Our surgical robotics group studies keyhole surgery on training bodies in the laboratory.
We need a scissor-linkage teleoperated surgical arm that holds and moves one gripping instrument through a small entry in the skin.

1. Ten arms a year, at a unit cost under €35,000 and with no spending on moulds or dies.
2. The instrument turns about the entry point, which lies at least 450 mm ahead of the base. It uses a 10 mm trocar.
3. Movement about the entry: 25° forward and back with the tip up to 130 mm deep; 75° sideways in all, with at least 25° to either side; 130 mm of insertion. Speeds are 25°/s and 50 mm/s.
4. The tip bends 55° each way, and the instrument turns 150° each way about its own axis.
5. The jaws hold 1 kg. The instrument pushes and pulls 20 N along its axis.
6. Power is 24 V, 400 W from our battery-backed control cabinet. Its lead ends in a 41-pole MIL-DTL-26482 shell 20 plug.
7. If power fails or stop is pressed, the arm holds still. The instrument can then be drawn out along its own axis.
8. The base bolts to our stand: four M8 screws on a 160 × 362 mm rectangle, and two 6 mm dowels 362 mm apart on its long centre line. The base plate fits within 500 × 220 mm, the arm stays under 1,000 mm high, and it weighs at most 30 kg.
9. The instrument comes off by hand without tools. It is steam-sterilised at 134 °C and flushed with a Luer syringe (ISO 80369-7).
10. The instrument is isolated from earth, to IEC 60601-1 type BF.
11. The arm works indoors under a drape; only the instrument is washed.
12. The maker is a prototype and small-series engineering firm. It has sheet metal, welding, machining, printing and electronics assembly in house, and suppliers for castings, mouldings, gears, springs, grinding, heat treatment and finishing.

**Design reasoning**

## One fixed point, three motions

The instrument must tilt, swing and slide about a point where nothing can support it. The linkage has to create that point.

Two equal bars, one above the other, stay parallel to the base line. Each is 820 mm long from its rear pivot to the tool. The rear pivots lie on one line through a main pivot on the roll axis, so the two tool pivots lie on a parallel line through a point 820 mm ahead. That point is the entry. The sideways roll axis passes through it too.

The tool hangs from a pivot in the upper bar and slides through a pivot in the lower one. Two cranks drive the scissors. Turned together they tilt the tool; turned apart they slide it.

## Where the insertion drive goes, and how many diamonds

| Choice | Sized at the brief's limits | Result |
|---|---|---|
| Insertion slide on the tool | Each extra kilogram, 0.64 m above the roll axis at 60°, costs 9.81 × 0.64 × sin 60° = 5.4 N m; the roll drive has about 4 in hand | Rejected |
| Insertion by the two cranks | No motor or rail added at the far end | Chosen |
| One diamond of 330 mm links | At 59° lean the front elbow reaches 170 + 330 sin 59° + 25 = 478 mm ahead of the rear pivot, leaving 342 mm to the entry | Rejected |
| Two stacked diamonds of 165 mm links | The lower front elbow reaches 336 mm, leaving 484 mm | Chosen |
| Strain-wave gear on each axis | Little backlash, but three costly units | Rejected on cost |
| Planetary gearmotor and spur pair | One type of bought unit serves all three axes | Chosen |

With 165 mm links the tool's upper pivot stands 660 × cos(half-spread) above the entry line. Half-spreads of 14° to 42° give 150 mm of travel, with the tip 12 to 162 mm past the entry. The highest point reached is 874 mm.

## Torque against an unbalanced arm

There is no counterweight, which saves mass, so the drives carry the linkage. Its weight pulls the tool inward with about 70 N, an estimate still to be tested.

- **Each crank:** at 59° lean the weight asks 70 × 0.33 × sin 59° = 20 N m. Pulling 20 N adds 20 × 0.33 × sin 42° = 4.4. The total is about 24 N m.
- **Roll:** about 12 kg with its centre 0.36 m up, at 60°, gives 37 N m. The cradle below the axis returns 3, leaving about 34 N m. This is also an estimate.
- **Available:** 0.1 N m × 111 × 0.7 × 72/14 × 0.95 = 38 N m. The gearhead then carries 7.8 of its 8 N m.
- **Speed:** 25°/s of tilt with 50 mm/s of insertion asks at most 43°/s of a crank, or 4,100 rpm at the motor.

A tooth load of 38/0.054 = 700 N should not reach the gearhead's own bearings. Each pinion therefore runs between two bearings of its own. A 20 N m power-off brake sits on the pinion shaft, past the gearhead, and holds 20 × 72/14 = 103 N m at the joint.

Roll runs from −60° to +30°. On the short side the rear crank motor would meet the floor at 31°, so buffers on hardened dowels stop it.

## Links that pass through each other

The crossing links share one plane, so they nest in widths of 14, 26, 38 and 50 mm with 1 mm gaps. Forks and windows let the narrow ones through, and sloped webs give room when the diamonds close. Most pivots are hollow 15 mm pins in flanged 15 × 24 × 5 bearings. Clamped spacers are ground to suit, so that screw force does not pass through the balls.

Each bar is a 50 × 50 × 1.5 mm tube bonded and pinned between milled ends. It is held at two pivots 170 mm apart, so 20 N at the tool bends it 20 × 650² × 820/(3 × 69,000 × 114,000) = 0.29 mm.

## An instrument that floats and comes off

Four small gearmotors on the tool turn sprung discs, which engage the instrument's rope capstans. Holding 1 kg, 35 mm from the wrist pin, takes 0.34 N m; the wrist gives 0.35. Its rope works at 0.35/0.00375 = 93 N and is good for 300 N.

Only insulators touch the instrument: a laminate plate, and an acetal latch, drive discs and shaft guide. A flush tube with a Luer hub reaches the foot of the shaft.

## Ten a year: cut, not cast

| Pieces | Material | Process | What it asks of the shape |
|---|---|---|---|
| Links, couplers, bar ends | aluminium 7075-T6 | milled | 5 mm inside corners; pockets open to a face |
| Base, cradle, gear case | aluminium 6061-T6, the cradle's cheeks 7075-T6 | milled | flat plates joined by dowels and screws |
| Bar tubes | aluminium 6061-T6 | sawn | spigots milled to suit the batch |
| Gears, pinions, roll shaft | 42CrMo4 | turned or milled; teeth hobbed and induction-hardened | run-out beside the teeth |
| Pins, hubs, capstans | stainless 303 | turned | round forms, cross holes |
| Jaws, wrist link, clevis | stainless 420, hardened | milled | holes that need no grinding |
| Tool plate | phenolic laminate | milled | 3 mm left in front of the pockets |
| Latch, drive discs, guide | acetal | milled | play for sliding |
| Rope bridge | PEEK | milled | carries rope pull in the autoclave |
| Drive cover, connector housing | PA12 | powder printed | an open side, to empty out the powder |

The gearmotors, brakes, bearings, roll encoder, guide rod, ropes and connector are bought.

## Wires through the roll axis

Crank motor, brake, encoder and tool leads pass through an 11 mm bore in the roll shaft, in a nylon sleeve, and twist there. The tool cable crosses each pivot near its centre, runs inside the upper bar and enters the drive box. A coupling on the cradle lets the length along the linkage be renewed.

## Building and servicing it

The cradle is built first with its drives. The end plates slide onto it, and the whole is lowered onto the floor's dowels. Next come the roll gears, cranks, lower diamond, upper diamond, and the upper bar with the tool. The guide rod follows, and the instrument is latched on last.

A crank's gearmotor and pinion leave outward in one cup after one M6 screw is slackened, with the linkage propped. Nothing else holds that crank once its pinion is out, so the prop must bear the arm before that screw is touched.

To change the instrument, the arm is drawn back, the plunger pulled and the latch pressed. The instrument comes forward, swings up to 8° about the trocar and draws out. At 12 mm depth that moves the tip 2 mm.

## Check against the brief

| Target | Verdict |
|---|---|
| Cost | Not costed; the made pieces and bought units must be priced before release. One gearmotor type for the three main axes, spur gears, and milled and printed pieces without tooling serve it |
| Entry 450 mm ahead, 10 mm trocar | Met: 511 mm from the end of the front roll stub; the instrument's shaft is 10 mm |
| Tilt 25° to 130 mm depth | **Missed.** A crank may lean 59°. At 130 mm the half-spread takes 38° of that, which leaves about 21° each way; 25° is reached to about 105 mm. At full roll a crank may lean only 40°, which leaves about 2° of tilt at 130 mm. The end plates stop the cranks, and at about 60° the couplers' webs and the bars' windows would; all these and the gear case, with its roll stops, must make room for 38 + 25 = 63° at every roll. The drive box meets the lower bar at about 22° back at 130 mm, and must sit higher, with its motors, to clear it at 25° |
| Sideways 75°, 25° each side | Met: 90°, with 30° on the short side |
| Insertion 130 mm | Met without tilt: 150 mm, or 135 mm at full roll. At 25° of tilt 93 mm remain |
| Speeds | To be tested under load |
| Tip 55°, turn 150° | Met: 65° and 180° |
| 1 kg in the jaws | To be tested. The wrist has 2% in hand with the load centred at the jaw tips, and none beyond them, so it needs a stronger drive. Each jaw grips with 0.25/0.02 = 12.5 N, so a load hanging straight down needs friction of 9.8/(2 × 12.5) = 0.39 at the teeth |
| 20 N along the axis | Met at the end of the instrument's shaft: about 24 of 38 N m at a crank. At the jaws, a 20 N pull would need friction of 20/(2 × 12.5) = 0.8 between faces that don't mesh, too much to count on. Half of each jaw's face is therefore ridged and half grooved, so that two alike mesh. On a load that takes their shape, the 45° flanks hold 2 × 12.5 × tan 45° = 25 N without friction, which is to be tested. **Missed on a hard, smooth load,** which still needs the 0.8; twice the grip would take 2 × 0.15 = 0.30 A from motors limited to 0.27 A. The jaws must get stronger motors, with ropes to match, or a lining that grips such loads |
| 24 V, 400 W | Met: 13.5 A, 324 W at rated load. All three drives at peak would draw 425 W, so the controller limits them to 13 A together; with 2.7 A for the brakes and the tool, that makes 15.7 A, 377 W |
| Connector | Met: a 41-pole MIL-DTL-26482 shell 20 receptacle, with at most 5 A on contacts rated at 7.5 A |
| Hold, then withdraw | Holding met on the three main axes: each brake holds 103 N m, against a load of at most about 34. The wrist, spin and jaws have no brakes, so without power a gripped load may slip. A stop therefore leaves the tool motors powered from the battery, to hold their positions and take no commands until withdrawal; this is to be tested with the cabinet. If one keeps turning, the cabinet cuts their power. A load may then slip, and the instrument must be unlatched to free its wrist. For withdrawal, the cabinet's retract key first opens the jaws to release the load, then straightens the wrist and shuts the jaws to pass the trocar. Withdrawal also needs the cabinet's battery and working drives, as the brakes have no hand release. It ends with the tip 12 mm inside, and the unlatched instrument is drawn out by hand from there. Withdrawal with a dead drive stays open: it needs a hand drive that takes the cranks' load, frees their brakes and winds them back, which isn't in the model yet |
| Stand, base, height | Met: pattern as given, 446 × 190 mm, 874 mm |
| 30 kg | Estimated at 24 kg; to be weighed |
| Tool-free change | Met with the arm drawn back |
| Sterilising, flushing, type BF | To be tested |
| Draped, indoor use | To be tested with a drape. The arm's bearings are sealed |

The roll drive's margin is thin, so the moving mass and its centre must be worked out from the model before release. If the instrument were unlatched at 147 mm depth, its tip would sweep 20 mm, so the crank drives or the hand drive must first draw it back as far as a bent wrist allows. The jaw ropes give about 83/(2 × 130)/3 = 0.11 rad, or 6°, at rated load, and the ropes are renewed after ten operations. Clinical use would need a sterile adapter.

The model that follows doesn't yet have the wider crank lean, the drive box's clearance, the stronger wrist and grip or the hand drive. I won't release it until all four are in.

design.py (build123d, millimetres) builds the pieces and their assembly, and ends with product, the parts list, where each made piece names the folder of its shop programs. Its other words: bodies: what moves as one, the first standing still; joins: how the copies of a body hold; joints: a tree, each at 0 in the pose drawn; stops: copies that meet at the end of a range; loops: pins that close a linkage; couples: gears, screws, belts and cables; springs: their two ends; cables: drawn only; order: each copy with the way it comes from, and how far; show: about six seconds of the product at work; stands: false if it is held, hung or bolted down; mounted: what a wall, door or bench holds; yearly: how many are made in a year; spec: the ratings, loads, sizes and flows of such a product; drives: what moves each axis; tools: tool points with their payload; unit: two parts of one bought reducer or screw. Part 1 of 5:

FILE: design.py
"""Scissor-linkage surgical arm: three base motors roll, pitch and insert an instrument about a remote centre.

x runs along the pivots, y from the tool to the base, z up. The rear main pivot is at y = 0.
"""
import math
from collections import defaultdict

from build123d import *


# ---------------------------------------------------------------- sizes
# Linkage
LINK, SPAN, BAR = 165, 170, 820  # short link, between the main pivots, long bar
AXIS_Z = 170  # roll axis and main pivots above the floor
SPREAD = 40  # each crank's lean from upright, as drawn
# A crank's range is its whole envelope; the controller limits both together. The tool meets a bar at 30 forward; and at 31 back with
# its tip 81 deep, 18 back as drawn (147) and 6 back at full depth (162). A crank meets an end plate at a lean of 59, or of 40 at full roll.
SPREAD_MIN, PITCH_MAX = 14, 45  # the tool travels 150 between half-spreads of 14 and 42
DEPTH = 50  # of every link and bar
NARROW, MIDDLE, WIDE, OUTER = 14, 26, 38, 50  # four widths, so that crossing links nest
SHIM, END_PLAY = 1, 0.04  # gap between nested links; play at each flanged bush
CORNER = 5  # inside corners of the forks
LEAD, SMALL_LEAD = 0.5, 0.3  # lead-in chamfers
DEBURR = 0.3  # broken off the plates' edges, and not drawn
RUN = 0.02  # taken off a shaft for a sliding fit
PRESS = 0.04  # added to a shaft for a press fit
TIGHT, EASY = -0.02, 0.02  # added to a hole that grips a dowel or bearing, and to one that slips over a dowel
BOND, TUBE_GAP = 0.3, 0.3  # glue: off a spigot, which is milled to suit its batch of tube, and at each end of the tube
FORK_WIDE, FORK_DEEP = 22, 62  # top fork of the front crank and of the fork link
FOOT_DEEP = 32  # bottom fork of the fork link
TONGUE = 27  # from a pivot to the shoulder of a tongue
SLIT, SLIT_SAW, SLIT_AT = 4, 100, (LINK + 2, 38)  # slit in a narrow link: width, saw, where the saw stops
CLIP_S, CLIP_T = 110, 14  # cable clip on the far side of a wide link
NARROW_CLIP = (82, 7)
GEAR_SLOT = 60  # depth of the front crank's slot for its gear
REAR_SLOT, REAR_WEB = 36, (82, 115)  # rear crank: lower slot's width, web from and to
OUTER_WINDOW, OUTER_WEBS = 44, ((-128, -85), (44, 91))  # outer scissor: half window, webs
INNER_WEBS = ((-113, -70), (44, 64))  # inner scissor
TOP_FORK, TOP_NECK, TOP_WIDE, TOP_GROOVE = 44, 54, 18, 11  # top front link: fork, its back, body, groove for the rod
TOP_REAR_FORK = 58
COUPLER_WEB = (45, 117)
# Ramps on the webs clear the rod and the crossing link when the diamonds close: (along, across) at both ends
RAMP_REAR_CRANK = ((82, 13), (104, 25))
RAMP_OUTER_UP, RAMP_OUTER_DOWN = ((44, -7), (110, 25)), ((-44, 7), (-125, -25))
RAMP_INNER_UP, RAMP_INNER_DOWN = ((44, -4), (125, -25)), ((-70, 11), (-125, 25))
RAMP_TOP_FRONT, RAMP_TOP_REAR = ((44, 4), (125, 25)), ((58, -1), (125, -25))
RAMP_COUPLER = ((51, 0), (92, 25))
# Bars: a bonded tube between two milled ends, with a seam at each
FORK_WEB, FORK_WINDOW, FORK_END = (94, 115), 264, 272
TIP_SLOT, LOWER_TIP_SLOT, TIP_END = 44, 31, 52
BAR_CHEEK, BAR_PIN = (OUTER - WIDE) / 2 - SHIM, OUTER - 1  # the front chain's pin is pressed in from the far side
TUBE_WALL, SPIGOT, SPIGOT_PIN, TUBE_PIN_HOLE = 1.5, 30, 15, 5.5  # a jig sets the pivots' distance while the glue cures
TUBE_LENGTH = BAR - FORK_END - TIP_END - 2 * TUBE_GAP
TUBE_PINS = (SPIGOT_PIN - TUBE_GAP, TUBE_LENGTH + TUBE_GAP - SPIGOT_PIN)
GROMMET_AT, GROMMET_HOLE = 50, 13  # from each end of the upper tube, far side; the cable's plug passes them
TIP_CLIP = (44, -14)  # cable clip on the far side of the upper bar's tip
# A sprung pad in that tip drags on the upper head's disc with 1.7 N m, and so keeps the tool drive in line while the instrument is off
PAD, PAD_HOLE, PAD_WALL = (11.8, 12), 12, 3  # diameter and length; its hole; left behind that hole
PAD_SPRING = (1.8, 11.5, 5, 21.5, 16)  # wire, outside, active coils, free and fitted length: 129 N
# Pivots
PIN_D, HEAD_D, HEAD_T = 15, 17, 2
PIN_BORE, PIN_THREAD, PIN_SCREW, PIN_KEY = 9, 10, 12, 5  # M10 x 1 screw in the far end
HOLD_KEY, HOLD_WEB = 6, (7, 13)  # a hexagon this deep in each pin holds it against its screw
PIVOT_BEARING = (PIN_D, 24, 5)  # F6802
FLANGE_D, FLANGE_T = 26, 1.1
SPACER_D = 18
MAGNET_D, MAGNET_T = 6, 2.5
DISC_D, ROD_D, ROD_BUSH_D, ROD_BUSH = 80, 10, 12, 10
ROD_BELOW, ROD_ABOVE = 143, 354  # guide rod, from the lower bar
TRUNNION_BORE = 12  # depth of the bore in each end
BUSH_BORE = PIN_D + 0.06  # closes by 0.03 when pressed in
DISC_SCREW_R, SLIDE_SCREW = 18, 90  # a set screw from behind: where its thread starts, degrees from upright
CROSS_SCREW, CROSS_HOLE = 29, 4.1  # from behind, this far above a clamp disc's middle; its hole through the stem
# The lower head is open to the front, and a guide that belongs to the instrument closes it flush; this leaves fine seams
HEAD_GAP, HEAD_FLOOR, HEAD_FRONT = 22, 10, 10  # between its cheeks; behind and before the tool's axis
HEAD_PIN_D, GUIDE_PLAY, GUIDE_BORE = 12, 0.05, 10.03
PLUNGER_M, PLUNGER_PIN, PLUNGER_L, PLUNGER_REACH, PLUNGER_STROKE = 8, 4, 12, 3, 5  # in the far half-pin; its pin reaches into a blind hole of the guide
GUIDE_CORD, GUIDE_GROOVE = 1.5, (12.6, 2, 17)  # an O-ring keeps the guide where it is left on the shaft; its groove's diameter, width and height
SNAP_WIRE, SNAP_H = 0.8, -104  # DIN 7993 A 10: a ring on the shaft, just below the guide's stroke, keeps it from coming off
# Base
BASE_W, FLOOR_T, PLATE_TOP = 190, 22, 36  # PLATE_TOP is above the roll axis
FRONT_Y, FRONT_T, REAR_Y, REAR_T = -280, 20, 146, 30  # the front plate's inner face, the rear plate's back
PLATE_FOOT = FLOOR_T - AXIS_Z
ROLL_BEARING, ROLL_HOLE = (20, 42, 12), 35  # 6004 and 7004
BASE_SCREWS, BASE_DOWELS = (-70, 0, 70), (-35, 35)  # along each end plate
MOUNT_X, MOUNT_YS = 80, (-263, 99)  # four M8 and two 6 mm dowel holes for the stand
SKIN = 3  # left over pockets in hidden faces
# Cradle
CRADLE_W, CRADLE_FOOT, BEAM_T = 60, -115, 15
LUG_W, LUG_T = 60, 20
CHEEK_T, CHEEK_TOP, CHEEK_R = 15, 18, 36
CHEEK_YS = (-277, 97)  # front faces
CHEEK_SCREW, CHEEK_DOWEL = 22, 9  # each side of the middle
SIDE_SCREWS, SIDE_DOWELS = (15, -45, -125, -185), (-15, -155)  # along y
STUB_D, STUB_END, ROLL_BORE = 25, -309, 11
STUB_BORE = (13, 38)  # from behind
CRANK_BEARING, HUB_BEARING, PINION_BEARING, ROLL_PINION_BEARING = (PIN_D, 28, 7), (17, 26, 5), (10, 22, 6), (8, 16, 5)  # 6902, 6803, 6900, 688
# Drives: the same gearmotor, pinion and brake on all three
MODULE, GEAR_Z, PINION_Z, TOOTH_SHIFT, BACKLASH = 1.5, 72, 14, 0.3, 0.06
CENTRES = MODULE * (GEAR_Z + PINION_Z) / 2
GEAR_T, GEAR_HUB, GEAR_HUB_D, GEAR_BOLT_R = 8, 2, 48, 17
GEAR_SCREWS, GEAR_DOWELS = (60, 120, 240, 300), (0, 180)  # degrees
GEARHEAD_D, GEARHEAD_L, GEARHEAD_RATIO = 32, 55, 111  # three stages
GEARHEAD_PILOT, GEARHEAD_BOLT_R, GEARHEAD_SHAFT, GEARHEAD_SHAFT_L = 16, 13, 8, 16  # maxon GP 32 HP face; the shaft is ordered to this length
GEARHEAD_KEY, PINION_KEYWAY, PINION_RELIEF = (3, 3, 1.5), 11, (11.6, 2)  # width, height, depth in the shaft; length of its way in the pinion; the groove where that runs out
MOTOR_D, MOTOR_L, TERMINAL_R, TERMINAL_L = 35, 71, 12, 8
MOUNT_T = 3  # wall that a gearhead is screwed to
REAR_FACE_X, FRONT_FACE_X, ROLL_FACE_Y = 25, 11, 170  # gearhead faces
PINION_HUB_D, PINION_T, PINION_SHANK, PINION_TAIL = HUB_BEARING[0], 10, 14, 10  # hub and tail run in bearings, which keep the tooth load off the gearhead
PINION_COLLAR = (18, 0.5)  # between the hub's bearing and the teeth
HUB_RING_D, HUB_RING_LIP, NOSE_D = 35, 0.5, 40  # a ring round that bearing, whose seat is wide enough to pass the gearhead's screws; the boss round that seat
BRAKE_W, BRAKE_FLANGE, BRAKE_D, BRAKE_L, BRAKE_BOLT = 56, 3, 52, 25, 23
BRAKE_RELIEF = (30, 50, 12)  # a ring pocket in the lug, under each brake: from, to, depth
CUP_D, CUP_RIM = 44, (46, 2)  # with one set screw out, a cup draws gearmotor and pinion outward from the lug; its rim leaves a fine seam
CUP_SCREW_L, CUP_SCREW_CLEAR = 25, 16  # that M6 screw, from under the lug, takes the gearmotor's torque; where its thread starts
SHAFT_SPOT = (6.2, 1.5)  # diameter and depth, for a set screw's tip
PINION_START, PINION_HUB = MOUNT_T + HUB_RING_LIP, HUB_BEARING[2] + PINION_COLLAR[1]  # from a gearhead's face to the pinion, and on to its teeth
NOSE = PINION_START + HUB_BEARING[2]  # from that face to the mouth of the ring's seat
ENCODER_POCKET, ENCODER_BOARD, ENCODER_SCREW = (46, 28, 8.5), (42, 24), 17.5
COVER_T, COVER_SCREW = 1.5, (17, 17.5)
BOARD_T = 1.6
ENCODER_PLUG, ENCODER_LEAD, LEAD_WAY = 8, -5, (6, 5)  # where the lead leaves the board, from the crank shaft
# Roll gear case, behind the rear plate
ROLL_RANGE = (-60, 30)  # toward the motors, the rear one would meet the floor at 31
SECTOR_SPARE, SECTOR_HUB, SECTOR_HUB_D, SECTOR_HEEL = 11.5, 7, 33, (18, 70)  # the heel's radius, and its degrees past the last tooth
STOP_PIN, STOP_L, BUFFER_D, BUFFER_L, STOP_FROM_TIP = 6, 45, 8, 29, 10  # a sleeved, hardened dowel meets the sector's edge at each end of the roll
CASE_OUTLINE = ((68, 27), (68, -45), (42, -104))
CASE_ROOM = ((58, 24), (58, -42), (34, -97))
CASE_Y, CASE_FLOOR = 180, 5  # its back
CASE_SCREWS, CASE_DOWEL = ((63, 12), (47, -80)), (63, -25)
CASE_WINDOW, CASE_EARTH = (30, 43, -14.5), (36, -40)  # width, height, middle; the earth screw
RETAINER, RETAINER_SCREW = (70, 43, 3), (28, 12)
ROLL_SHIM_D, ROLL_SHIM_T, ROLL_SHIM_STOCK = ROLL_BEARING[1] - 0.2, 1, 1.5  # on the floor of the rear bearings' seat
ROLL_PINION_PLAY = 0.3  # end play between its two bearings
RING_D, RING_T, NUT_T = 34, 6, 6
KEY_L, CHEEK_KEY, SECTOR_KEY = 14, (8, 7, 4), (6, 6, 3)  # width, height, depth in the shaft
READ_HEAD, READ_GAP, HEAD_SCREW = (16, 18, 13), 0.3, 5  # of the roll encoder
HEAD_AT = -(RING_D + READ_HEAD[0]) / 2 - READ_GAP
HOUSING, HOUSING_Z, HOUSING_SCREW = (48, 52, 45), -16, (30, 10)
HOUSING_LEAD = (-17, 16)
PLUG_D, PLUG_W, PLUG_SCREW = 29, 36.5, 14.7  # MIL-DTL-26482 shell 20
# Tool: n is behind its axis, h above the lower head, as drawn
PLATE_N, PLATE_T = 23, 14  # from the floor of the instrument's seat
PLATE_SEAT = (57, 42, 128, 1)  # width, from, to, depth
TOOL_W, PLATE_H, SHOULDER_H, TAB_H, TAB_T, TAB_W, TAB_R = 70, 36, 126, 186, 15, 30, 10
STEM_TOP, STEM_SCREW_H = 316, 180
BOX_H, BOX_TOP, BOX_BACK, BOX_R, BOX_WALL, MOTOR_PLATE_T = 34, 161, 115, 8, 2.5, 8
BOX_RIBS, BOX_RIB_H = (62, 78, 93), (75, 148)  # three grooves in each side
CHANNEL_W, CHANNEL_PITCH = 53, 19  # the lower bar enters a channel under the drive box, down to this backward pitch as drawn
BOX_CABLE, BOX_GROMMET, BOX_CLIP, BOX_EARTH = (51.5, 140), 10, (-14, 133), (18, 136)  # (n, h) of the cable's notch in the far side; (x, h) of its clip and earth screw
SPOOL_X, SPOOL_HS = 14, (111, 75)
SPOOLS = {"first jaw capstan": (SPOOL_X, SPOOL_HS[0]), "second jaw capstan": (-SPOOL_X, SPOOL_HS[0]), "spin capstan": (SPOOL_X, SPOOL_HS[1]), "wrist capstan": (-SPOOL_X, SPOOL_HS[1])}
LEAD_H, LEAD_HOLE, LEAD_SLOT = sum(SPOOL_HS) / 2, 10, 3  # where the angle sensors' leads pass the drive plate
POSTS = ((26, LEAD_H), (-26, LEAD_H), (26, 151), (-26, 151))
PLATE_SCREWS, PLATE_DOWELS = ((28, 58), (-28, 58), (10, 150), (-10, 150)), ((29, 120), (-29, 120))
SOCKETS = {"supply": (0, 146), **dict(zip(SPOOLS, ((SPOOL_X, 130), (-SPOOL_X, 130), (SPOOL_X, LEAD_H), (-SPOOL_X, LEAD_H)))), "sensors": (0, LEAD_H)}  # (x, h)
SOCKET, PLUG = (12, 4.3, 4.2), (8.7, 3, 5.7)  # JST GH, 6 poles
SENSOR_SOCKET, SENSOR_PLUG = (13.25, *SOCKET[1:]), (10, *PLUG[1:])  # 7 poles, so that the sensors' plug fits no motor's socket
SUPPLY_SOCKET, SUPPLY_PLUG = (14.5, *SOCKET[1:]), (11.2, *PLUG[1:])  # 8 poles, so that the 24 V plug fits no other socket
BRAKE_SOCKET, BRAKE_PLUG = (7, 3, 5), (4.5, 2, 6)
COUPLING, COUPLING_PLUG, COUPLING_AT = (9, 6.4, 16), (7, 4.4, 24), (-14, 58)  # on the cradle's beam: the length of the tool cable that flexes is renewed from here
POST_L, DRIVER_BOARD, BOARD_H = 60, (61, 88), 112
TOOL_MOTOR_D, TOOL_MOTOR_L, TOOL_MOTOR_BOLT, TOOL_MOTOR_PILOT = 22, 54, 8.5, 10
TOOL_MOTOR_SHAFT, TOOL_SHAFT_L, TOOL_SHAFT_FLAT = 4, 15, 1.5  # the flat is this far from the axis
WELL_DEEP, SENSOR_D, SENSOR_T, SENSOR_ROTOR = 4, 11, 2.3, 6  # an absolute angle sensor under each drive hub
DRIVE_D, DRIVE_T, DRIVE_FLANGE = 17, 5, (20, 1.5)  # sprung acetal discs, which slide on the hubs' hexagons
DRIVE_SLEEVE, DRIVE_CAP, DRIVE_CORNER = (14, 5), 1.5, 1.3  # behind the flange; the wall that shuts the hub off from the instrument; the socket's corners
DRIVE_PINS, DRIVE_PIN_D, DRIVE_PIN_OUT = (5.4, -6.4), 2.5, 2.2  # at unequal radii, so that they engage one way only
DRIVE_HEX, DRIVE_HUB_D, DRIVE_HUB_SEAT, DRIVE_HUB_L, DRIVE_SET_SCREW = 10, 11, (17, 1), 10.5, 4.7
DRIVE_SPRING = (1, 16.5, 2.5, 12.5, 8.5)  # 3.8 N
# Latch: a sprung slide in the tool plate catches two studs of the instrument; its button is on the far side
STUD_X, STUD_H, STUD_D, STUD_FLANGE, STUD_LAND, STUD_NECK, STUD_HEAD, STUD_WEDGE = 17, 92, 7, (9, 1.5), 1, 3, 6, 8
LATCH_W, LATCH_N, LATCH_LIP, LATCH_HOLE, LATCH_CATCH, LATCH_TRAVEL = 10, 26, 2.5, 7.5, 1.1, 2
LATCH_ENDS, LATCH_BUTTON, LATCH_BORE = (-30, 31), (6, 5), (5.2, 7)  # of its pocket; the button's width and height; the spring's hole
LATCH_SPRING = (0.6, 5, 6, 12.5, LATCH_BORE[1] + LATCH_TRAVEL)  # 8 N, and 12 N pressed
# Instrument
CHASSIS_W, CHASSIS_FOOT_W, CHASSIS_H, CHASSIS_WAIST, CHASSIS_TOP, CHASSIS_T = 54, 32, 45, 88, 126, 13
CHASSIS_LEDGE, CHASSIS_HOLES = (1.5, 4), ((22.5, 121.5), (14, 55))  # a ledge and four holes for the instrument's cover, which is left off
CHASSIS_LUGS = (20, 10, 1.2)  # low lugs on its rim: length at the top, length at each side above the waist, height
BOSS_R, BOSS_TOP, RIB = 12, 58, (6, 106, 124.5, 5)  # rib: width, from, to, height
FLUSH_BOSS = (10, 116)  # width, from; it ends with the rib
FLUSH_TUBE, FLUSH_HUB, FLUSH_FLANGE, FLUSH_GAP = (1.6, 1.2), 6, (7.5, 1), 5  # water goes down this tube to just above the septum, and rinses the shaft on its way back up
UPPER_BOSS = (18, 86, 8)  # width, from, corner; it ends under the bridge, which rests on it
THRUST_BEARING, TOP_BEARING, CIRCLIP = (10, 19, 5), (10, 15, 4), (9.6, 1, 1.1)  # 6800 and 6700; DIN 471: groove, thickness, groove's width
BRIDGE_W, BRIDGE_H, BRIDGE_T, BRIDGE_FRONT, BRIDGE_WINDOW, APRON = 47, 94, 10, -10, 34, (32, 7.5, 4)
BRIDGE_SCREW, IDLER_X, IDLER_D, IDLER_T, IDLER_ROOT, IDLER_PITCH = (20, 100), 5.4, 8.4, 1.55, 7, 1.6
IDLER_BORE, AXLE_HOLE, AXLE_L = 2.05, 1.95, 18  # on 2 mm dowels, which the chassis shuts in
SPOOL_BEARING = (6, 13, 5)  # two 686 for each input disc
INPUT_T, INPUT_COLLAR, INPUT_AXLE = 2.5, (8, 0.3), 5
CAPSTAN_D, CAPSTAN_ROOT, CAPSTAN_COLLAR, CAPSTAN_HUB, CAPSTAN_L = 11, 7, 0.4, 6.5, 10  # two on each axle, barrel to barrel
SPIN_ROOT, SPIN_FLANGE, SPIN_LIP, SPIN_HUB, SPIN_STOP_R = 14, (17.5, 2), (15.5, 0.5), 4.5, 10  # the spin's capstans, hub to hub; a lobe meets a dowel at this radius
DRUM_D, DRUM_ROOT, DRUM_HUB, DRUM_FLANGE, DRUM_L = 16, 12, 8.4, 2, 27.5
SHAFT_D, SHAFT_BORE, SHAFT_TOP, SHAFT_END = 10, 7, 93, -342  # ground from 10.2 x 1.6 tube; its end is inside the patient
SEPTUM_D, SEPTUM_T, SEPTUM_BORE = 9, 3, 8.4  # seals the ropes against gas and fluid
CLEVIS_L, CLEVIS_SPIGOT, CLEVIS_SLOT, CLEVIS_CHEEK, CLEVIS_FLOOR = 25, 7, 8, 4.8, 8
CLEVIS_BORES = (7.3, 8.1, 1)  # in the spigot, in the nose, and where the second starts
ROPE_PLATE, ROPE_HOLES, ROPE_ANGLES = 1.5, (0.6, 2.9, 1), (28, 54, 180)  # the ropes' holes: diameter, circle's radius, polished mouth; degrees of the opening, closing and wrist strands
GUIDE_PIVOT, WRIST_PIVOT, LEAD_PIVOT, JAW_PIVOT, WRIST_RANGE = 16.5, 22.2, 6, 15, 65  # two pins from the shaft's end, two from the wrist's; degrees each way
PULLEY_D, PULLEY_ROOT, PULLEY_T, PULLEY_LANES, PULLEY_SPACER = 5.5, 4.5, 1, (2.4, 3.45), 3.5  # lanes: opening and closing strands
TONGUE_D, TONGUE_T, WRIST_NECK, LEAD_BOSS, WRIST_BASE, WRIST_CHEEK, WRIST_EAR, JAW_GAP = 7, 3.7, 3, 4.4, (9.3, 11.3), 1, 3.1, 5.6
JAW_L, JAW_HUB, JAW_DRUM, JAW_PIN, JAW_OPEN = 20, 7, 5.5, 2, 8
JAW_TEETH, JAW_RIDGE, JAW_SLOT = (8, 1, 0.4), 0.35, (1, 0.5)  # first groove, pitch, depth; height of the ridges, which enter the other jaw's grooves; width and depth of the slot between
RIVET_HOLE, RIVET_SINK, RIVET_HEAD, WRIST_RIVET = 2.05, 2.6, 2.5, 9.6  # the pins, of cold-drawn rod, slip into the hardened ears and are riveted flush
LEAD_WASHER, LEAD_TENON, LEAD_HEAD = (1.7, 3.5, 0.3), 1.6, (2.4, 0.3)  # ISO 7092 M1.6, riveted onto the shoulder of the lead pulleys' pin
# Tungsten rope, good for 300 N, set to 45 N and working at 83 N in a jaw and 93 N in the wrist. As on all such instruments, it is renewed after ten operations.
# In the shaft each strand is crimped into a stainless tube, 1 x 0.5, which makes it three times as stiff: 130 N/mm.
ROPE_TUBE, ROPE_TUBE_TOP, ROPE_TUBE_GAP = 1, 87, 10  # its diameter, its top, and its foot above the septum
ROPE, ROPE_WAY, BALL_SEAT = 0.45, 0.6, 1.3  # an anchor is a hole that the rope passes and a seat that stops its crimped 1.2 mm ball
# Holes that leave room round a piece
FLANGE_SEAT, HEAD_SEAT, HEAD_ROOM, MAGNET_SEAT, ROD_ROOM = FLANGE_D + 0.4, HEAD_D + 0.4, HEAD_D + 0.5, MAGNET_D + 0.1, ROD_D + 0.5
GEARHEAD_ROOM, BRAKE_ROOM, DRIVE_ROOM, DRIVE_FLANGE_ROOM, SENSOR_SEAT = GEARHEAD_D + 0.6, BRAKE_D + 1, DRIVE_D + 1, DRIVE_FLANGE[0] + 1, SENSOR_D + 0.1
CUP_RIM_SEAT = CUP_RIM[0] + 0.2
JAW_BORE = JAW_PIN + 0.1  # allows for hardening; the ropes' pull takes up the play
DRIVE_HOLE, STUD_HOLE, STOP_HOLE, PLUNGER_HOLE = DRIVE_PIN_D + 0.03, STUD_D + 0.03, STOP_PIN + 0.1, PLUNGER_PIN + 0.03
CRANK_SHOULDER, HUB_SHOULDER, PINION_SHOULDER, ROLL_PINION_SHOULDER, SPOOL_SHOULDER, THRUST_SHOULDER, TOP_SHOULDER = 24, 23.5, 18, 13, 11, 17, 13.5  # clear of the bearings' inner rings

THREAD = {2: 0.4, 2.5: 0.45, 3: 0.5, 4: 0.7, 5: 0.8, 6: 1, 8: 1.25}  # metric coarse pitches
CLEAR = {2: 2.4, 2.5: 2.9, 3: 3.4, 4: 4.5, 5: 5.5, 6: 6.6, 8: 9}
CAP_HEAD = {2: 4.3, 2.5: 5, 3: 6.5, 4: 8, 6: 11, 8: 15}
SUNK_HEAD = {3: 6.8, 4: 9.1}
CUT = Mode.SUBTRACT
LOW = (Align.CENTER, Align.CENTER, Align.MIN)


# ---------------------------------------------------------------- shared features
def polar(r, degrees):
    return r * math.cos(math.radians(degrees)), r * math.sin(math.radians(degrees))


def both_sides(points):
    return [(side * x, y) for x, y in points for side in (1, -1)]


def mirrored(half):
    """A whole outline from its right half, given from the top down."""
    return [*((-x, y) for x, y in half), *reversed(half)]


def frame(origin, z_dir, x_dir=None):
    return Location(Plane(origin, x_dir=x_dir, z_dir=z_dir))


def on_top(points, z):
    return [Location((x, y, z)) for x, y in points]


def from_below(points, z):
    return [Location((x, y, z), (180, 0, 0)) for x, y in points]


def section(points):
    """Half of a turned piece, from (radius, z) corners."""
    with BuildSketch(Plane.XZ) as half:
        Polygon(*points, align=None)
    return half.sketch


def ring(bore, d, z0, z1, lead=SMALL_LEAD):
    """Section of a ring with its four edges broken."""
    a, b = bore / 2, d / 2
    return section([(a + lead, z0), (b - lead, z0), (b, z0 + lead), (b, z1 - lead), (b - lead, z1), (a + lead, z1), (a, z1 - lead), (a, z0 + lead)])


def hole(*steps, point=False):
    """A stepped hole from z = 0 down. A step is (diameter, depth) or (diameter, depth, lead-in)."""
    corners, top = [(0, 0)], 0
    for d, depth, *lead in steps:
        corners += [(d / 2 + lead[0], -top), (d / 2, -top - lead[0])] if lead else [(d / 2, -top)]
        corners.append((d / 2, -depth))
        top = depth
    corners.append((0, -top - (d / 2 * math.tan(math.radians(20)) if point else 0)))
    with BuildPart() as bore:
        revolve(section(corners), Axis.Z)
    return bore.part


def tapped(m, depth):
    return hole((m, depth), (m - THREAD[m], depth + 3 * THREAD[m]), point=True)


def dowel_hole(d, depth, fit):
    return hole((d + fit, depth, SMALL_LEAD), (d - 0.2, depth + 1), point=True)


def counterbored(m, through, deep=None):
    return hole((CAP_HEAD[m], deep or m + 0.5), (CLEAR[m], through))


def countersunk(m, through):
    return hole((CLEAR[m], through, (SUNK_HEAD[m] - CLEAR[m]) / 2))


def seat(width, d, recess=None):
    """A bore through a link, with a lead-in on each face, behind a recess (diameter, depth) if it has one."""
    top, r = width / 2, d / 2
    mouth = [(recess[0] / 2, top), (recess[0] / 2, top - recess[1])] if recess else []
    top -= recess[1] if recess else 0
    half = [(0, width / 2), *mouth, (r + SMALL_LEAD, top), (r, top - SMALL_LEAD)]
    with BuildPart() as bore:
        revolve(section(half + [(x, -z) for x, z in reversed(half)]), Axis.Z)
    return bore.part


def bearing_seat(width):
    return seat(width, PIVOT_BEARING[1] + TIGHT, (FLANGE_SEAT, FLANGE_T))


def pin_seat(width):
    return seat(width, PIN_D, (HEAD_SEAT, HEAD_T))


def link_blank(start, end, width):
    """A round-ended bar along X between two pivots, with a lead-in round both faces."""
    with BuildPart() as blank:
        with BuildSketch(), Locations(((start + end) / 2, 0)):
            SlotCenterToCenter(end - start, DEPTH)
        extrude(amount=width / 2, both=True)
        chamfer([*blank.edges().group_by(Axis.Z)[0], *blank.edges().group_by(Axis.Z)[-1]], LEAD)
    return blank.part


def slot(start, end, width):
    """A slot through the depth of a link."""
    with BuildPart() as gap:
        with BuildSketch(Plane.XZ), Locations(((start + end) / 2, 0)):
            RectangleRounded(end - start, width, CORNER)
        extrude(amount=DEPTH, both=True)
    return gap.part


def ramp(ends, width, before=8):
    """What lies over a sloping floor between the cheeks; it starts a little before its low end."""
    low, high = Vector(ends[0]), Vector(ends[1])
    start = low - (high - low).normalized() * before
    with BuildPart() as wedge:
        with BuildSketch():
            Polygon(start, high, (start.X, high.Y), align=None)
        extrude(amount=width / 2, both=True)
    return wedge.part


def pocket(x0, x1, y0, y1, z0, z1, radius=6):
    with BuildPart() as room:
        with BuildSketch(Plane.XY.offset(z0)), Locations(((x0 + x1) / 2, (y0 + y1) / 2)):
            RectangleRounded(abs(x1 - x0), abs(y1 - y0), radius)
        extrude(amount=z1 - z0)
    return room.part


def thinned(start, end, width, full):
    """What comes off both faces of a link to leave it this wide."""
    with BuildPart() as sides:
        with Locations([((start + end) / 2, 0, side * (width + full) / 4) for side in (1, -1)]):
            Box(end - start, 2 * DEPTH, (full - width) / 2)
    return sides.part


def teeth(count, shift):
    """Outline of an involute gear of 20 degrees, with a tooth on +X."""
    pitch, angle = MODULE * count / 2, math.radians(20)
    base, tip, root = pitch * math.cos(angle), pitch + MODULE * (1 + shift), pitch - MODULE * (1.25 - shift)
    involute = lambda a: math.tan(a) - a
    thick = MODULE * (math.pi / 2 + 2 * shift * math.tan(angle)) - BACKLASH
    half = lambda r: math.degrees(thick / 2 / pitch + involute(angle) - involute(math.acos(min(base / r, 1))))
    low = max(base, root)
    radii = [low + (tip - low) * (k / 4) ** 1.5 for k in range(5)]
    edges, step = [], 360 / count
    for at in (k * step for k in range(count)):
        for side in (-1, 1):
            edges.append(Edge.make_spline([Vector(polar(r, at + side * half(r))) for r in radii]))
            if root < low:
                edges.append(Edge.make_line(polar(root, at + side * half(low)), polar(low, at + side * half(low))))
        edges.append(Edge.make_three_point_arc(*(polar(tip, at + k * half(tip)) for k in (-1, 0, 1))))
        edges.append(Edge.make_three_point_arc(*(polar(root, at + a) for a in (half(low), step / 2, step - half(low)))))
    return Face(Wire(edges))


def keyway_top(bore, key):
    return bore / 2 + key[1] - key[2] + 0.2


def keyway(bore, key):
    """A broached way, toward +X."""
    with BuildSketch() as way:
        Rectangle(keyway_top(bore, key), key[0], align=(Align.MIN, Align.CENTER))
    return way.sketch


GEARHEAD_BOLTS = [polar(GEARHEAD_BOLT_R, 45 + 90 * k) for k in range(4)]
BRAKE_BOLTS = both_sides([(BRAKE_BOLT, BRAKE_BOLT), (BRAKE_BOLT, -BRAKE_BOLT)])
FREE = DEPTH  # how far a slot runs out past a pivot


# ---------------------------------------------------------------- links: X along, Y deep, Z along the pivots
def gear_fixing(face):
    """Four countersunk screws and two dowels through the cheek whose outer face is at this z."""
    place = on_top if face > 0 else from_below
    screws = place([polar(GEAR_BOLT_R, a) for a in GEAR_SCREWS], face)
    dowels = place([polar(GEAR_BOLT_R, a) for a in GEAR_DOWELS], face)
    return [at * countersunk(4, abs(face)) for at in screws] + [at * hole((4 + EASY, abs(face), SMALL_LEAD)) for at in dowels]


def crank_set_screw(y, z):
    """M4 from the crank's edge onto its shaft, which carries the encoder's magnet"""
    return frame((0, y, z), (0, y, 0)) * hole((CLEAR[4], 8), (4, DEPTH / 2))


FRONT_SET_SCREW = (-DEPTH / 2, (WIDE + NARROW + 2 * SHIM) / 4)
REAR_SET_SCREW = (DEPTH / 2, -(OUTER + REAR_SLOT) / 4)


def make_front_crank():
    with BuildPart() as crank:
        add(link_blank(0, LINK, WIDE))
        add(slot(-FREE, GEAR_SLOT, NARROW + 2 * SHIM), mode=CUT)
        add(slot(LINK - FORK_DEEP, LINK + FREE, FORK_WIDE), mode=CUT)
        add(seat(WIDE, PIN_D), mode=CUT)
        add(Pos(LINK, 0) * bearing_seat(WIDE), mode=CUT)
        add(gear_fixing(-WIDE / 2), mode=CUT)
        add(crank_set_screw(*FRONT_SET_SCREW), mode=CUT)
        add(pocket(GEAR_SLOT + 5, LINK - FORK_DEEP - 5, -20, 20, -WIDE / 2, WIDE / 2 - 8), mode=CUT)
        add(pocket(28, GEAR_SLOT, -20, 20, -WIDE / 2, -WIDE / 2 + 7), mode=CUT)
        with Locations(from_below([(CLIP_S, CLIP_T)], -WIDE / 2)):
            add(hole((3, WIDE / 2)), mode=CUT)
    return crank.part


def make_rear_crank():
    with BuildPart() as crank:
        add(link_blank(0, LINK, OUTER))
        add(slot(-FREE, REAR_WEB[0], REAR_SLOT), mode=CUT)
        add(slot(REAR_WEB[1], LINK + FREE, MIDDLE + 2 * SHIM), mode=CUT)
        add(ramp(RAMP_REAR_CRANK, REAR_SLOT), mode=CUT)
        add(seat(OUTER, PIN_D), mode=CUT)
        add(Pos(LINK, 0) * pin_seat(OUTER), mode=CUT)
        add(gear_fixing(OUTER / 2), mode=CUT)
        add(crank_set_screw(*REAR_SET_SCREW), mode=CUT)
        add(pocket(REAR_WEB[0] + 4, REAR_WEB[1] - 4, -21, 11, -OUTER / 2, 5), mode=CUT)
        add(pocket(REAR_WEB[1], LINK - 16, -21, 21, -OUTER / 2, -OUTER / 2 + 7), mode=CUT)
    return crank.part


def make_narrow_link():
    with BuildPart() as link:
        add(link_blank(0, LINK, NARROW))
        with Locations((SLIT_AT[0], SLIT_AT[1]), (SLIT_AT[0], -SLIT_AT[1])):
            Cylinder(SLIT_SAW / 2, SLIT, mode=CUT)
        with Locations((0, 0), (LINK, 0)):
            add(bearing_seat(NARROW), mode=CUT)
        for start, end in ((19, NARROW_CLIP[0] - 5), (NARROW_CLIP[0] + 5, 117)):
            add(pocket(start, end, -20, 20, -NARROW / 2, NARROW / 2 - SKIN), mode=CUT)
        with Locations(from_below([NARROW_CLIP], -NARROW / 2)):
            add(tapped(3, 7), mode=CUT)
    return link.part


def make_fork_link():
    with BuildPart() as link:
        add(link_blank(0, LINK, WIDE))
        add(slot(-FREE, FOOT_DEEP, FORK_WIDE), mode=CUT)
        add(slot(LINK - FORK_DEEP, LINK + FREE, FORK_WIDE), mode=CUT)
        with Locations((0, 0), (LINK, 0)):
            add(bearing_seat(WIDE), mode=CUT)
        add(pocket(FOOT_DEEP + 4, LINK - FORK_DEEP - 4, -21, 21, -WIDE / 2, WIDE / 2 - SKIN), mode=CUT)
        with Locations(from_below([(CLIP_S, CLIP_T)], -WIDE / 2)):
            add(hole((3, WIDE / 2)), mode=CUT)
    return link.part


def make_outer_scissor():
    (a, b), (_, d) = OUTER_WEBS
    with BuildPart() as link:
        add(link_blank(-LINK, LINK, WIDE))
        add(slot(-OUTER_WINDOW, OUTER_WINDOW, MIDDLE + 2 * SHIM), mode=CUT)
        for start, end in ((-LINK - FREE, a), (b, 0), (d, LINK + FREE)):
            add(slot(start, end, NARROW + 2 * SHIM), mode=CUT)
        for ends in (RAMP_OUTER_UP, RAMP_OUTER_DOWN):
            add(ramp(ends, MIDDLE + 2 * SHIM), mode=CUT)
        with Locations((-LINK, 0), (0, 0)):
            add(bearing_seat(WIDE), mode=CUT)
        add(Pos(LINK, 0) * pin_seat(WIDE), mode=CUT)
        add(pocket(d + 18, LINK - 16, -20, 20, -WIDE / 2, -WIDE / 2 + 7), mode=CUT)
        add(pocket(a + 4, b - 4, -10, 21, -WIDE / 2, WIDE / 2 - 8), mode=CUT)
    return link.part


def make_inner_scissor():
    (a, b), (c, d) = INNER_WEBS
    with BuildPart() as link:
        add(link_blank(-LINK, LINK, MIDDLE))
        for start, end in ((-LINK - FREE, a), (b, c), (d, LINK + FREE)):
            add(slot(start, end, NARROW + 2 * SHIM), mode=CUT)
        for ends in (RAMP_INNER_UP, RAMP_INNER_DOWN):
            add(ramp(ends, NARROW + 2 * SHIM), mode=CUT)
        with GridLocations(LINK, 0, 3, 1):
            add(bearing_seat(MIDDLE), mode=CUT)
    return link.part


def make_top_front_link():
    with BuildPart() as link:
        add(link_blank(0, LINK, MIDDLE))
        add(thinned(TOP_NECK, LINK + FREE, TOP_WIDE, MIDDLE), mode=CUT)
        add(thinned(LINK - TONGUE, LINK + FREE, NARROW, MIDDLE), mode=CUT)
        add(slot(-FREE, TOP_FORK, NARROW + 2 * SHIM), mode=CUT)
        add(ramp(RAMP_TOP_FRONT, TOP_GROOVE), mode=CUT)
        add(bearing_seat(MIDDLE), mode=CUT)
        add(Pos(LINK, 0) * bearing_seat(NARROW), mode=CUT)
        add(pocket(TOP_NECK + 6, LINK - TONGUE - 5, -21, 4, -TOP_WIDE / 2, TOP_WIDE / 2 - SKIN), mode=CUT)
    return link.part


def make_top_rear_link():
    with BuildPart() as link:
        add(link_blank(0, LINK, WIDE))
        add(thinned(LINK - TONGUE, LINK + FREE, NARROW, WIDE), mode=CUT)
        add(slot(-FREE, TOP_REAR_FORK, MIDDLE + 2 * SHIM), mode=CUT)
        add(ramp(RAMP_TOP_REAR, MIDDLE + 2 * SHIM), mode=CUT)
        add(bearing_seat(WIDE), mode=CUT)
        add(Pos(LINK, 0) * bearing_seat(NARROW), mode=CUT)
        add(pocket(TOP_REAR_FORK + 5, LINK - TONGUE - 5, 0, 21, -WIDE / 2, WIDE / 2 - SKIN), mode=CUT)
    return link.part


def make_coupler():
    """X runs from the front elbow back."""
    inside = WIDE + 2 * SHIM
    with BuildPart() as link:
        add(link_blank(0, SPAN, OUTER))
        add(slot(-FREE, COUPLER_WEB[0], inside), mode=CUT)
        add(slot(COUPLER_WEB[1], SPAN + FREE, inside), mode=CUT)
        for side in (1, -1):
            add(ramp([(s, side * t) for s, t in RAMP_COUPLER], inside, before=16), mode=CUT)
        with Locations((0, 0), (SPAN, 0)):
            add(pin_seat(OUTER), mode=CUT)
        add(pocket(84, COUPLER_WEB[1] - 4, -18, 18, -OUTER / 2, 10), mode=CUT)
    return link.part


def bar_end(length, solid=4):
    """Blank of a bar's end: round about its pivot, with a spigot for the tube, which is hollow but for this much."""
    size = DEPTH - 2 * TUBE_WALL - BOND
    with BuildPart() as end:
        add(link_blank(0, length + DEPTH, OUTER))
        split(bisect_by=Plane.YZ.offset(length), keep=Keep.BOTTOM)
        with BuildSketch() as plan:
            with Locations((length + SPIGOT / 2, 0)):
                Rectangle(SPIGOT, size)
            chamfer(plan.vertices().group_by(Axis.X)[-1], 1)
        extrude(amount=size / 2, both=True)
        add(pocket(length + solid, length + SPIGOT + 20, -16, 16, -size / 2, size / 2, 11), mode=CUT)
    return end.part


def spigot_pin_hole(x, side, d=5 + TIGHT):
    return frame((x, side * DEPTH / 2, 0), (0, side, 0)) * hole((d, DEPTH / 2))


def make_bar_fork():
    """X runs from the rear pivot forward; +Y is the underside."""
    with BuildPart() as fork:
        add(bar_end(FORK_END))
        add(slot(-FREE, FORK_WEB[0], WIDE + 2 * SHIM), mode=CUT)
        add(slot(FORK_WEB[1], FORK_WINDOW, WIDE + 2 * SHIM), mode=CUT)
        add(seat(OUTER, HEAD_D), mode=CUT)
        with Locations(from_below([(SPAN, 0)], -OUTER / 2)):  # blind in the near cheek
            add(hole((HEAD_D, OUTER - BAR_CHEEK, SMALL_LEAD), (PIN_D, BAR_PIN)), mode=CUT)
        add(spigot_pin_hole(FORK_END + SPIGOT_PIN, 1), mode=CUT)
    return fork.part


def bar_tip(deep, inside, solid=4):
    """X runs from the tool's pivot back; -Y is the underside."""
    with BuildPart() as tip:
        add(bar_end(TIP_END, solid))
        add(slot(-FREE, deep, inside + 2 * SHIM), mode=CUT)
        add(seat(OUTER, HEAD_D), mode=CUT)
    return tip.part


PAD_FLOOR = DISC_D / 2 + PAD[1] + PAD_SPRING[4]


def make_bar_tip():
    with BuildPart() as tip:
        add(bar_tip(TIP_SLOT, NARROW, PAD_FLOOR + PAD_WALL - TIP_END))
        with Locations(under([TIP_END + SPIGOT_PIN], -DEPTH / 2, 0)):
            add(dowel_hole(5, 13, TIGHT), mode=CUT)
        with Locations(frame((0, 0, 0), (-1, 0, 0))):
            add(hole((PAD_HOLE, PAD_FLOOR)), mode=CUT)
        with Locations(from_below([TIP_CLIP], -OUTER / 2)):
            add(tapped(3, 7), mode=CUT)
    return tip.part


def make_lower_bar_tip():
    with BuildPart() as tip:
        add(bar_tip(LOWER_TIP_SLOT, WIDE))
        add(spigot_pin_hole(TIP_END + SPIGOT_PIN, -1), mode=CUT)
    return tip.part


def make_friction_pad():
    with BuildPart() as pad:
        Cylinder(PAD[0] / 2, PAD[1], align=LOW)
        chamfer(pad.edges().filter_by(GeomType.CIRCLE), LEAD)
    return pad.part


def make_pad_spring():
    return make_spring(PAD_SPRING)


def make_lower_tube():
    with BuildPart() as tube:
        with BuildSketch(Plane.YZ):
            RectangleRounded(DEPTH, OUTER, LEAD)
            Rectangle(DEPTH - 2 * TUBE_WALL, OUTER - 2 * TUBE_WALL, mode=CUT)
        extrude(amount=TUBE_LENGTH)
        for x in TUBE_PINS:
            add(spigot_pin_hole(x, 1, TUBE_PIN_HOLE), mode=CUT)
    return tube.part


def make_upper_tube():
    with BuildPart() as tube:
        add(make_lower_tube())
        with Locations(from_below([(GROMMET_AT, 0), (TUBE_LENGTH - GROMMET_AT, 0)], -OUTER / 2)):
            add(hole((GROMMET_HOLE, OUTER / 2)), mode=CUT)
    return tube.part


# ---------------------------------------------------------------- pivots
def disc_screw(r, degrees):
    """On a disc, facing outward at this angle from its cross bore."""
    return frame((*polar(r, -degrees), 0), (*polar(1, -degrees), 0))


def guide_disc(bore, screw, thread):
    """A disc that slips on its trunnion, bored across along X, with an M4 hole at this place; its thread starts so far from the bore's axis."""
    with BuildPart() as disc:
        revolve(ring(PIN_D, DISC_D, -NARROW / 2, NARROW / 2, LEAD), Axis.Z)
        Cylinder(bore / 2, DISC_D, rotation=(0, 90, 0), mode=CUT)
        with Locations(screw):
            add(hole((CLEAR[4], DISC_D / 2 - thread), (4, DISC_D / 2)), mode=CUT)
    return disc.part


def cross_screw(r):
    return Pos(CROSS_SCREW, 0) * disc_screw(r, 90)


def make_clamp_disc():
    return guide_disc(ROD_D + EASY, cross_screw(DISC_D / 2), DISC_SCREW_R)


def make_slide_disc():
    return guide_disc(ROD_BUSH_D, disc_screw(DISC_D / 2, SLIDE_SCREW), DISC_SCREW_R)


def round_end():
    """Flush with the lower bar's round end, between its cheeks. X runs up the tool and Y forward."""
    with BuildPart() as end:
        Cylinder(DEPTH / 2, WIDE)
    return end.part


def make_lower_head():
    """It turns in the bar on two half-pins."""
    with BuildPart() as head:
        add(round_end())
        split(bisect_by=Plane.XZ.offset(-HEAD_FRONT), keep=Keep.TOP)
        with Locations((0, -HEAD_FLOOR)):
            Box(DEPTH, DEPTH, HEAD_GAP, align=(Align.CENTER, Align.MIN, Align.CENTER), mode=CUT)
        chamfer(head.edges().filter_by(Axis.X).group_by(Axis.Y)[-1].sort_by(Axis.Z)[1:3], 2 * LEAD)
        add(seat(WIDE, HEAD_PIN_D), mode=CUT)
    return head.part


def make_shaft_guide():
    """The only piece of the head that touches the instrument. It comes out, and is sterilised, with it."""
    with BuildPart() as guide:
        add(round_end())
        split(bisect_by=Plane.XZ.offset(HEAD_FLOOR), keep=Keep.BOTTOM)
        with Locations([(0, HEAD_FRONT + 4 * GUIDE_PLAY, side * (HEAD_GAP + DEPTH - GUIDE_PLAY) / 2) for side in (1, -1)]):
            Box(DEPTH, DEPTH, DEPTH, align=(Align.CENTER, Align.MAX, Align.CENTER), mode=CUT)
        Cylinder(GUIDE_BORE / 2, DEPTH + 1, rotation=(0, 90, 0), mode=CUT)
        with Locations((GUIDE_GROOVE[2], 0, 0)):
            Cylinder(GUIDE_GROOVE[0] / 2, GUIDE_GROOVE[1], rotation=(0, 90, 0), mode=CUT)
        with Locations(from_below([(0, 0)], (GUIDE_PLAY - HEAD_GAP) / 2)):
            add(hole((PLUNGER_HOLE, PLUNGER_REACH + 0.3, LEAD), (PLUNGER_PIN - 0.2, PLUNGER_REACH + 0.9), point=True), mode=CUT)
    return guide.part


HEAD_PIN_L = (OUTER - HEAD_GAP) / 2


def make_head_pin():
    """Its outer end is at z = 0 and its spigot is pressed into the head. The M8 x 1 thread takes the plunger, or a puller."""
    r, s, t, c, journal = (PIN_D - RUN) / 2, (HEAD_PIN_D + PRESS) / 2, PLUNGER_M / 2, SMALL_LEAD, (OUTER - WIDE) / 2
    with BuildPart() as pin:
        revolve(section([(t, 0), (r - c, 0), (r, -c), (r, c - journal), (r - c, -journal), (s, -journal), (s, LEAD - HEAD_PIN_L), (s - LEAD, -HEAD_PIN_L), (t, -HEAD_PIN_L)]), Axis.Z)
    return pin.part


def headed_pin(head, length):
    """The head's underside is at z = 0; the pin screw goes into the end at -length."""
    r, h, b, k, c = (PIN_D - RUN) / 2, HEAD_D / 2, PIN_BORE / 2, HOLD_KEY / 2, SMALL_LEAD
    thread, top, foot = -length + PIN_SCREW + 2, head - HOLD_WEB[0], head - HOLD_WEB[1]
    with BuildPart() as pin:
        revolve(section([(b + c, head), (h - c, head), (h, head - c), (h, 0), (r, 0), (r, -length + LEAD), (r - LEAD, -length), (PIN_THREAD / 2, -length), (PIN_THREAD / 2, thread),
                         (b, thread), (b, foot), (k, foot + (b - k) * math.tan(math.radians(20))), (k, top), (b, top), (b, head - c)]), Axis.Z)
        with BuildSketch(Plane.XY.offset(foot)):
            RegularPolygon(k + 0.01, 6, major_radius=False)
        extrude(amount=top - foot, mode=CUT)
    return pin.part


PIN_SHORT_OF = 0.3  # a pin ends short of its screw's head, so that the screw clamps the stack
CRANK_STACK = CRADLE_W + 2 * CRANK_BEARING[2]
PIN_LENGTHS = {"Pivot pin": OUTER - 2 * HEAD_T - PIN_SHORT_OF, "Short pin": WIDE - 2 * HEAD_T - PIN_SHORT_OF, "Crank shaft": CRANK_STACK - PIN_SHORT_OF}


def make_pivot_pin():
    return headed_pin(HEAD_T, PIN_LENGTHS["Pivot pin"])

def make_short_pin():
    return headed_pin(HEAD_T, PIN_LENGTHS["Short pin"])


def make_crank_shaft():
    return headed_pin(LUG_T - CRANK_BEARING[2], PIN_LENGTHS["Crank shaft"])


def make_bar_pin():
    """Its head, under z = 0, is pressed into the far cheek until its end stops in the near one; the M10 x 1 thread is for a puller."""
    r, h, b, t, c = (PIN_D - RUN) / 2, (HEAD_D + PRESS) / 2, PIN_BORE / 2, PIN_THREAD / 2, SMALL_LEAD
    with BuildPart() as pin:
        revolve(section([(t, 0), (h - c, 0), (h, -c), (h, c - BAR_CHEEK), (h - c, -BAR_CHEEK), (r, -BAR_CHEEK), (r, LEAD - BAR_PIN), (r - LEAD, -BAR_PIN),
                         (b, -BAR_PIN), (b, -PIN_SCREW), (t, -PIN_SCREW)]), Axis.Z)
    return pin.part


PIN_RELIEF, RELIEF_DEEP = 2, 0.7  # behind the fine threads


def make_pin_screw():
    """Hollow M10 x 1 screw. On the crank shafts its recess holds the encoder's magnet, and the key reaches it through the shaft."""
    h, r, m, b = HEAD_D / 2, PIN_THREAD / 2, MAGNET_SEAT / 2, PIN_KEY / 2
    with BuildPart() as screw:
        revolve(section([(m, HEAD_T), (h - SMALL_LEAD, HEAD_T), (h, HEAD_T - SMALL_LEAD), (h, 0), (r - RELIEF_DEEP, 0), (r - RELIEF_DEEP, -PIN_RELIEF), (r, -PIN_RELIEF),
                         (r, RELIEF_DEEP - PIN_SCREW), (r - RELIEF_DEEP, -PIN_SCREW), (b, -PIN_SCREW), (b, HEAD_T - MAGNET_T), (m, HEAD_T - MAGNET_T)]), Axis.Z)
        with BuildSketch():
            RegularPolygon(PIN_KEY / 2 + 0.01, 6, major_radius=False)
        extrude(amount=-PIN_SCREW, mode=CUT)
    return screw.part


def cross_drilled(bore):
    """The rod or tool passes along X."""
    end, r, b, c = OUTER / 2, (PIN_D - RUN) / 2, PIN_BORE / 2, SMALL_LEAD
    half = [(b, end - TRUNNION_BORE), (b, end - c), (b + c, end), (r - LEAD, end), (r, end - LEAD)]
    with BuildPart() as pin:
        revolve(section([(0, end - TRUNNION_BORE), *half, *((x, -z) for x, z in reversed(half)), (0, TRUNNION_BORE - end)]), Axis.Z)
        Cylinder(bore / 2, PIN_D, rotation=(0, 90, 0), mode=CUT)
    return pin.part


def make_trunnion():
    return cross_drilled(ROD_ROOM)


def make_clamp_trunnion():
    """An M6 set screw from its far end clamps the rod or stem, which in turn holds the disc."""
    with BuildPart() as pin:
        add(cross_drilled(ROD_D + EASY))
        add(hole((6, OUTER / 2)), mode=CUT)
    return pin.part


def make_trunnion_bush():
    """Its flange, under z = 0, is the shim next to the cheek."""
    a, b, f, length = BUSH_BORE / 2, (HEAD_D + PRESS) / 2, 10, (OUTER - WIDE) / 2 - SHIM
    face = END_PLAY - SHIM
    with BuildPart() as bush:
        revolve(section([(a + SMALL_LEAD, face), (f, face), (f, 0), (b, 0), (b, length - SMALL_LEAD), (b - SMALL_LEAD, length), (a, length), (a, face + SMALL_LEAD)]), Axis.Z)
    return bush.part


SPACER_BORE, SHIM_STOCK, SPACER_STOCK = PIN_D + 0.2, 1.2, 0.2  # the 1 mm spacers' sheet; left on each face of the others, to grind


def make_spacer(width, stock=0):
    """Bears on the inner rings only. Each one that a pin screw clamps is ground to suit, so that the screw's force passes no ball: first those between
    a link's two bearings, to the measured gap of their inner rings plus 0.03, and then the outer ones, to close the stack within 0.02"""
    a, b, w, c = SPACER_BORE / 2, SPACER_D / 2, width / 2 + stock, SMALL_LEAD + stock
    bore = [(a + c, w), (a, w - c), (a, c - w), (a + c, -w)] if width > 2 * SHIM else [(a, w), (a, -w)]
    with BuildPart() as spacer:
        revolve(section([(b, -w), (b, w), *bore]), Axis.Z)
    return spacer.part


# ---------------------------------------------------------------- base
END_YS = (FRONT_Y - FRONT_T / 2, REAR_Y - REAR_T / 2)
FLOOR_YS = (FRONT_Y - FRONT_T, REAR_Y)


def make_base_floor():
    inner = (MOUNT_YS[0] + 11, MOUNT_YS[1] - 11)
    pitch = (inner[1] - inner[0] + 5) / 3
    with BuildPart() as floor:
        with Locations((0, sum(FLOOR_YS) / 2)):
            Box(BASE_W, FLOOR_YS[1] - FLOOR_YS[0], FLOOR_T, align=LOW)
        for side in (1, -1):  # pockets in the underside
            for k in range(3):
                add(pocket(side * 2.5, side * (BASE_W / 2 - 5), inner[0] + k * pitch, inner[0] + (k + 1) * pitch - 5, 0, FLOOR_T - SKIN, 11), mode=CUT)
            for start, end in ((FRONT_Y, inner[0] - 5), (inner[1] + 5, REAR_Y - REAR_T + 3)):
                add(pocket(side * 8, side * (MOUNT_X - 10), start, end, 0, FLOOR_T - SKIN, 11), mode=CUT)
        with Locations(from_below([(x, y) for x in BASE_SCREWS for y in END_YS], 0)):
            add(counterbored(8, FLOOR_T), mode=CUT)
        with Locations(on_top([(x, y) for x in BASE_DOWELS for y in END_YS], FLOOR_T)):
            add(dowel_hole(6, 10, TIGHT), mode=CUT)
        with Locations(from_below(both_sides([(MOUNT_X, y) for y in MOUNT_YS]), 0)):
            add(tapped(8, 14), mode=CUT)
        with Locations(from_below([(0, y) for y in MOUNT_YS], 0)):
            add(dowel_hole(6, 10, EASY), mode=CUT)
    return floor.part


def under(xs, y, z):
    """Places on the lower edge of a plate."""
    return [frame((x, y, z), (0, -1, 0)) for x in xs]


def end_plate(thickness):
    """The roll axis is Z; Y is up."""
    with BuildPart() as plate:
        with Locations((0, (PLATE_TOP + PLATE_FOOT) / 2)):
            Box(BASE_W, PLATE_TOP - PLATE_FOOT, thickness, align=LOW)
        with Locations(under(BASE_SCREWS, PLATE_FOOT, thickness / 2)):
            add(tapped(8, 19), mode=CUT)
        with Locations(under(BASE_DOWELS, PLATE_FOOT, thickness / 2)):
            add(dowel_hole(6, 11, EASY), mode=CUT)
    return plate.part


def make_front_plate():
    with BuildPart() as plate:
        add(end_plate(FRONT_T))
        with Locations(from_below([(0, 0)], 0)):  # 1 deeper than the bearing, which floats
            add(hole((ROLL_BEARING[1], ROLL_BEARING[2] + 1, LEAD), (ROLL_HOLE, FRONT_T)), mode=CUT)
        for side in (1, -1):  # pockets in the inner face
            add(pocket(side * 29, side * (BASE_W / 2 - 6), -29, PLATE_TOP - 6, 0, FRONT_T - SKIN, 11), mode=CUT)
            add(pocket(side * 4, side * (BASE_W / 2 - 6), PLATE_FOOT + 28, -35, 0, FRONT_T - SKIN, 11), mode=CUT)
    return plate.part


GEAR_TIP = MODULE * (GEAR_Z / 2 + 1 - TOOTH_SHIFT)
SECTOR_SWING = (ROLL_RANGE[1] - ROLL_RANGE[0]) / 2
SECTOR_HALF = SECTOR_SWING + SECTOR_SPARE
SECTOR_TURN = sum(ROLL_RANGE) / 2  # the middle of the teeth, from the keyway


def roll_stop():
    """Where a buffer touches the sector's straight edge at the end of its swing."""
    end = SECTOR_HALF + SECTOR_SWING - 90
    tip, heel = Vector(polar(GEAR_TIP, end)), Vector(polar(SECTOR_HEEL[0], end + SECTOR_HEEL[1]))
    edge = (heel - tip).normalized()
    centre = tip + edge * STOP_FROM_TIP + edge.rotate(Axis.Z, -90) * BUFFER_D / 2
    return round(centre.X, 1), round(centre.Y, 1)


ROLL_STOPS = both_sides([roll_stop()])
RETAINER_BOLTS = both_sides([RETAINER_SCREW, (RETAINER_SCREW[0], -RETAINER_SCREW[1])])
BRAKE_POCKET = BRAKE_L - BRAKE_FLANGE + 1


def make_rear_plate():
    tail = BRAKE_POCKET + ROLL_PINION_BEARING[2]
    with BuildPart() as plate:
        add(end_plate(REAR_T))
        with Locations(from_below([(0, 0)], 0)):
            add(hole((ROLL_BEARING[1] + TIGHT, 2 * ROLL_BEARING[2] + ROLL_SHIM_T, LEAD), (ROLL_HOLE, REAR_T)), mode=CUT)
        with Locations(from_below([(0, -CENTRES)], 0)):  # the roll brake and the pinion's tail bearing
            add(hole((BRAKE_ROOM, BRAKE_POCKET, LEAD), (ROLL_PINION_BEARING[1] + TIGHT / 2, tail, SMALL_LEAD), (ROLL_PINION_SHOULDER, tail + 0.5)), mode=CUT)
        with Locations(from_below([*RETAINER_BOLTS, *((x, y - CENTRES) for x, y in BRAKE_BOLTS), *both_sides(CASE_SCREWS)], 0)):
            add(tapped(4, 10), mode=CUT)
        with Locations(from_below(both_sides([CASE_DOWEL]), 0)):
            add(dowel_hole(4, 8, TIGHT), mode=CUT)
        with Locations(from_below(ROLL_STOPS, 0)):
            add(dowel_hole(STOP_PIN, STOP_L - CASE_T + 1, TIGHT), mode=CUT)
        for side in (1, -1):  # pockets in the back
            add(pocket(side * 70, side * (BASE_W / 2 - 4), PLATE_FOOT + 28, PLATE_TOP - 5, 0, REAR_T - SKIN, 8), mode=CUT)
            add(pocket(side * 36, side * 57, -72, 8, 0, REAR_T - SKIN, 8), mode=CUT)
        add(pocket(-66, 66, PLATE_FOOT + 26, -105, 0, REAR_T - SKIN, 8), mode=CUT)
    return plate.part


def make_roll_shim(thickness=ROLL_SHIM_T):
    """Ground to suit its pair of bearings, so that their outer rings stand 0.03 proud of the plate and the retainer clamps them"""
    with BuildPart() as shim:
        with BuildSketch():
            Circle(ROLL_SHIM_D / 2)
            Circle(ROLL_HOLE / 2, mode=CUT)
        extrude(amount=thickness / 2, both=True)
    return shim.part


def make_bearing_retainer():
    with BuildPart() as plate:
        with BuildSketch():
            RectangleRounded(*RETAINER[:2], 6)
            Circle(ROLL_HOLE / 2, mode=CUT)
            with Locations(RETAINER_BOLTS):
                Circle(CLEAR[4] / 2, mode=CUT)
        extrude(amount=RETAINER[2])
    return plate.part


CASE_T, CASE_SINK = CASE_Y - REAR_Y, CASE_Y - ROLL_FACE_Y
HOUSING_BOLTS = both_sides([(HOUSING_SCREW[0], 0), (HOUSING_SCREW[0], -2 * HOUSING_SCREW[1])])
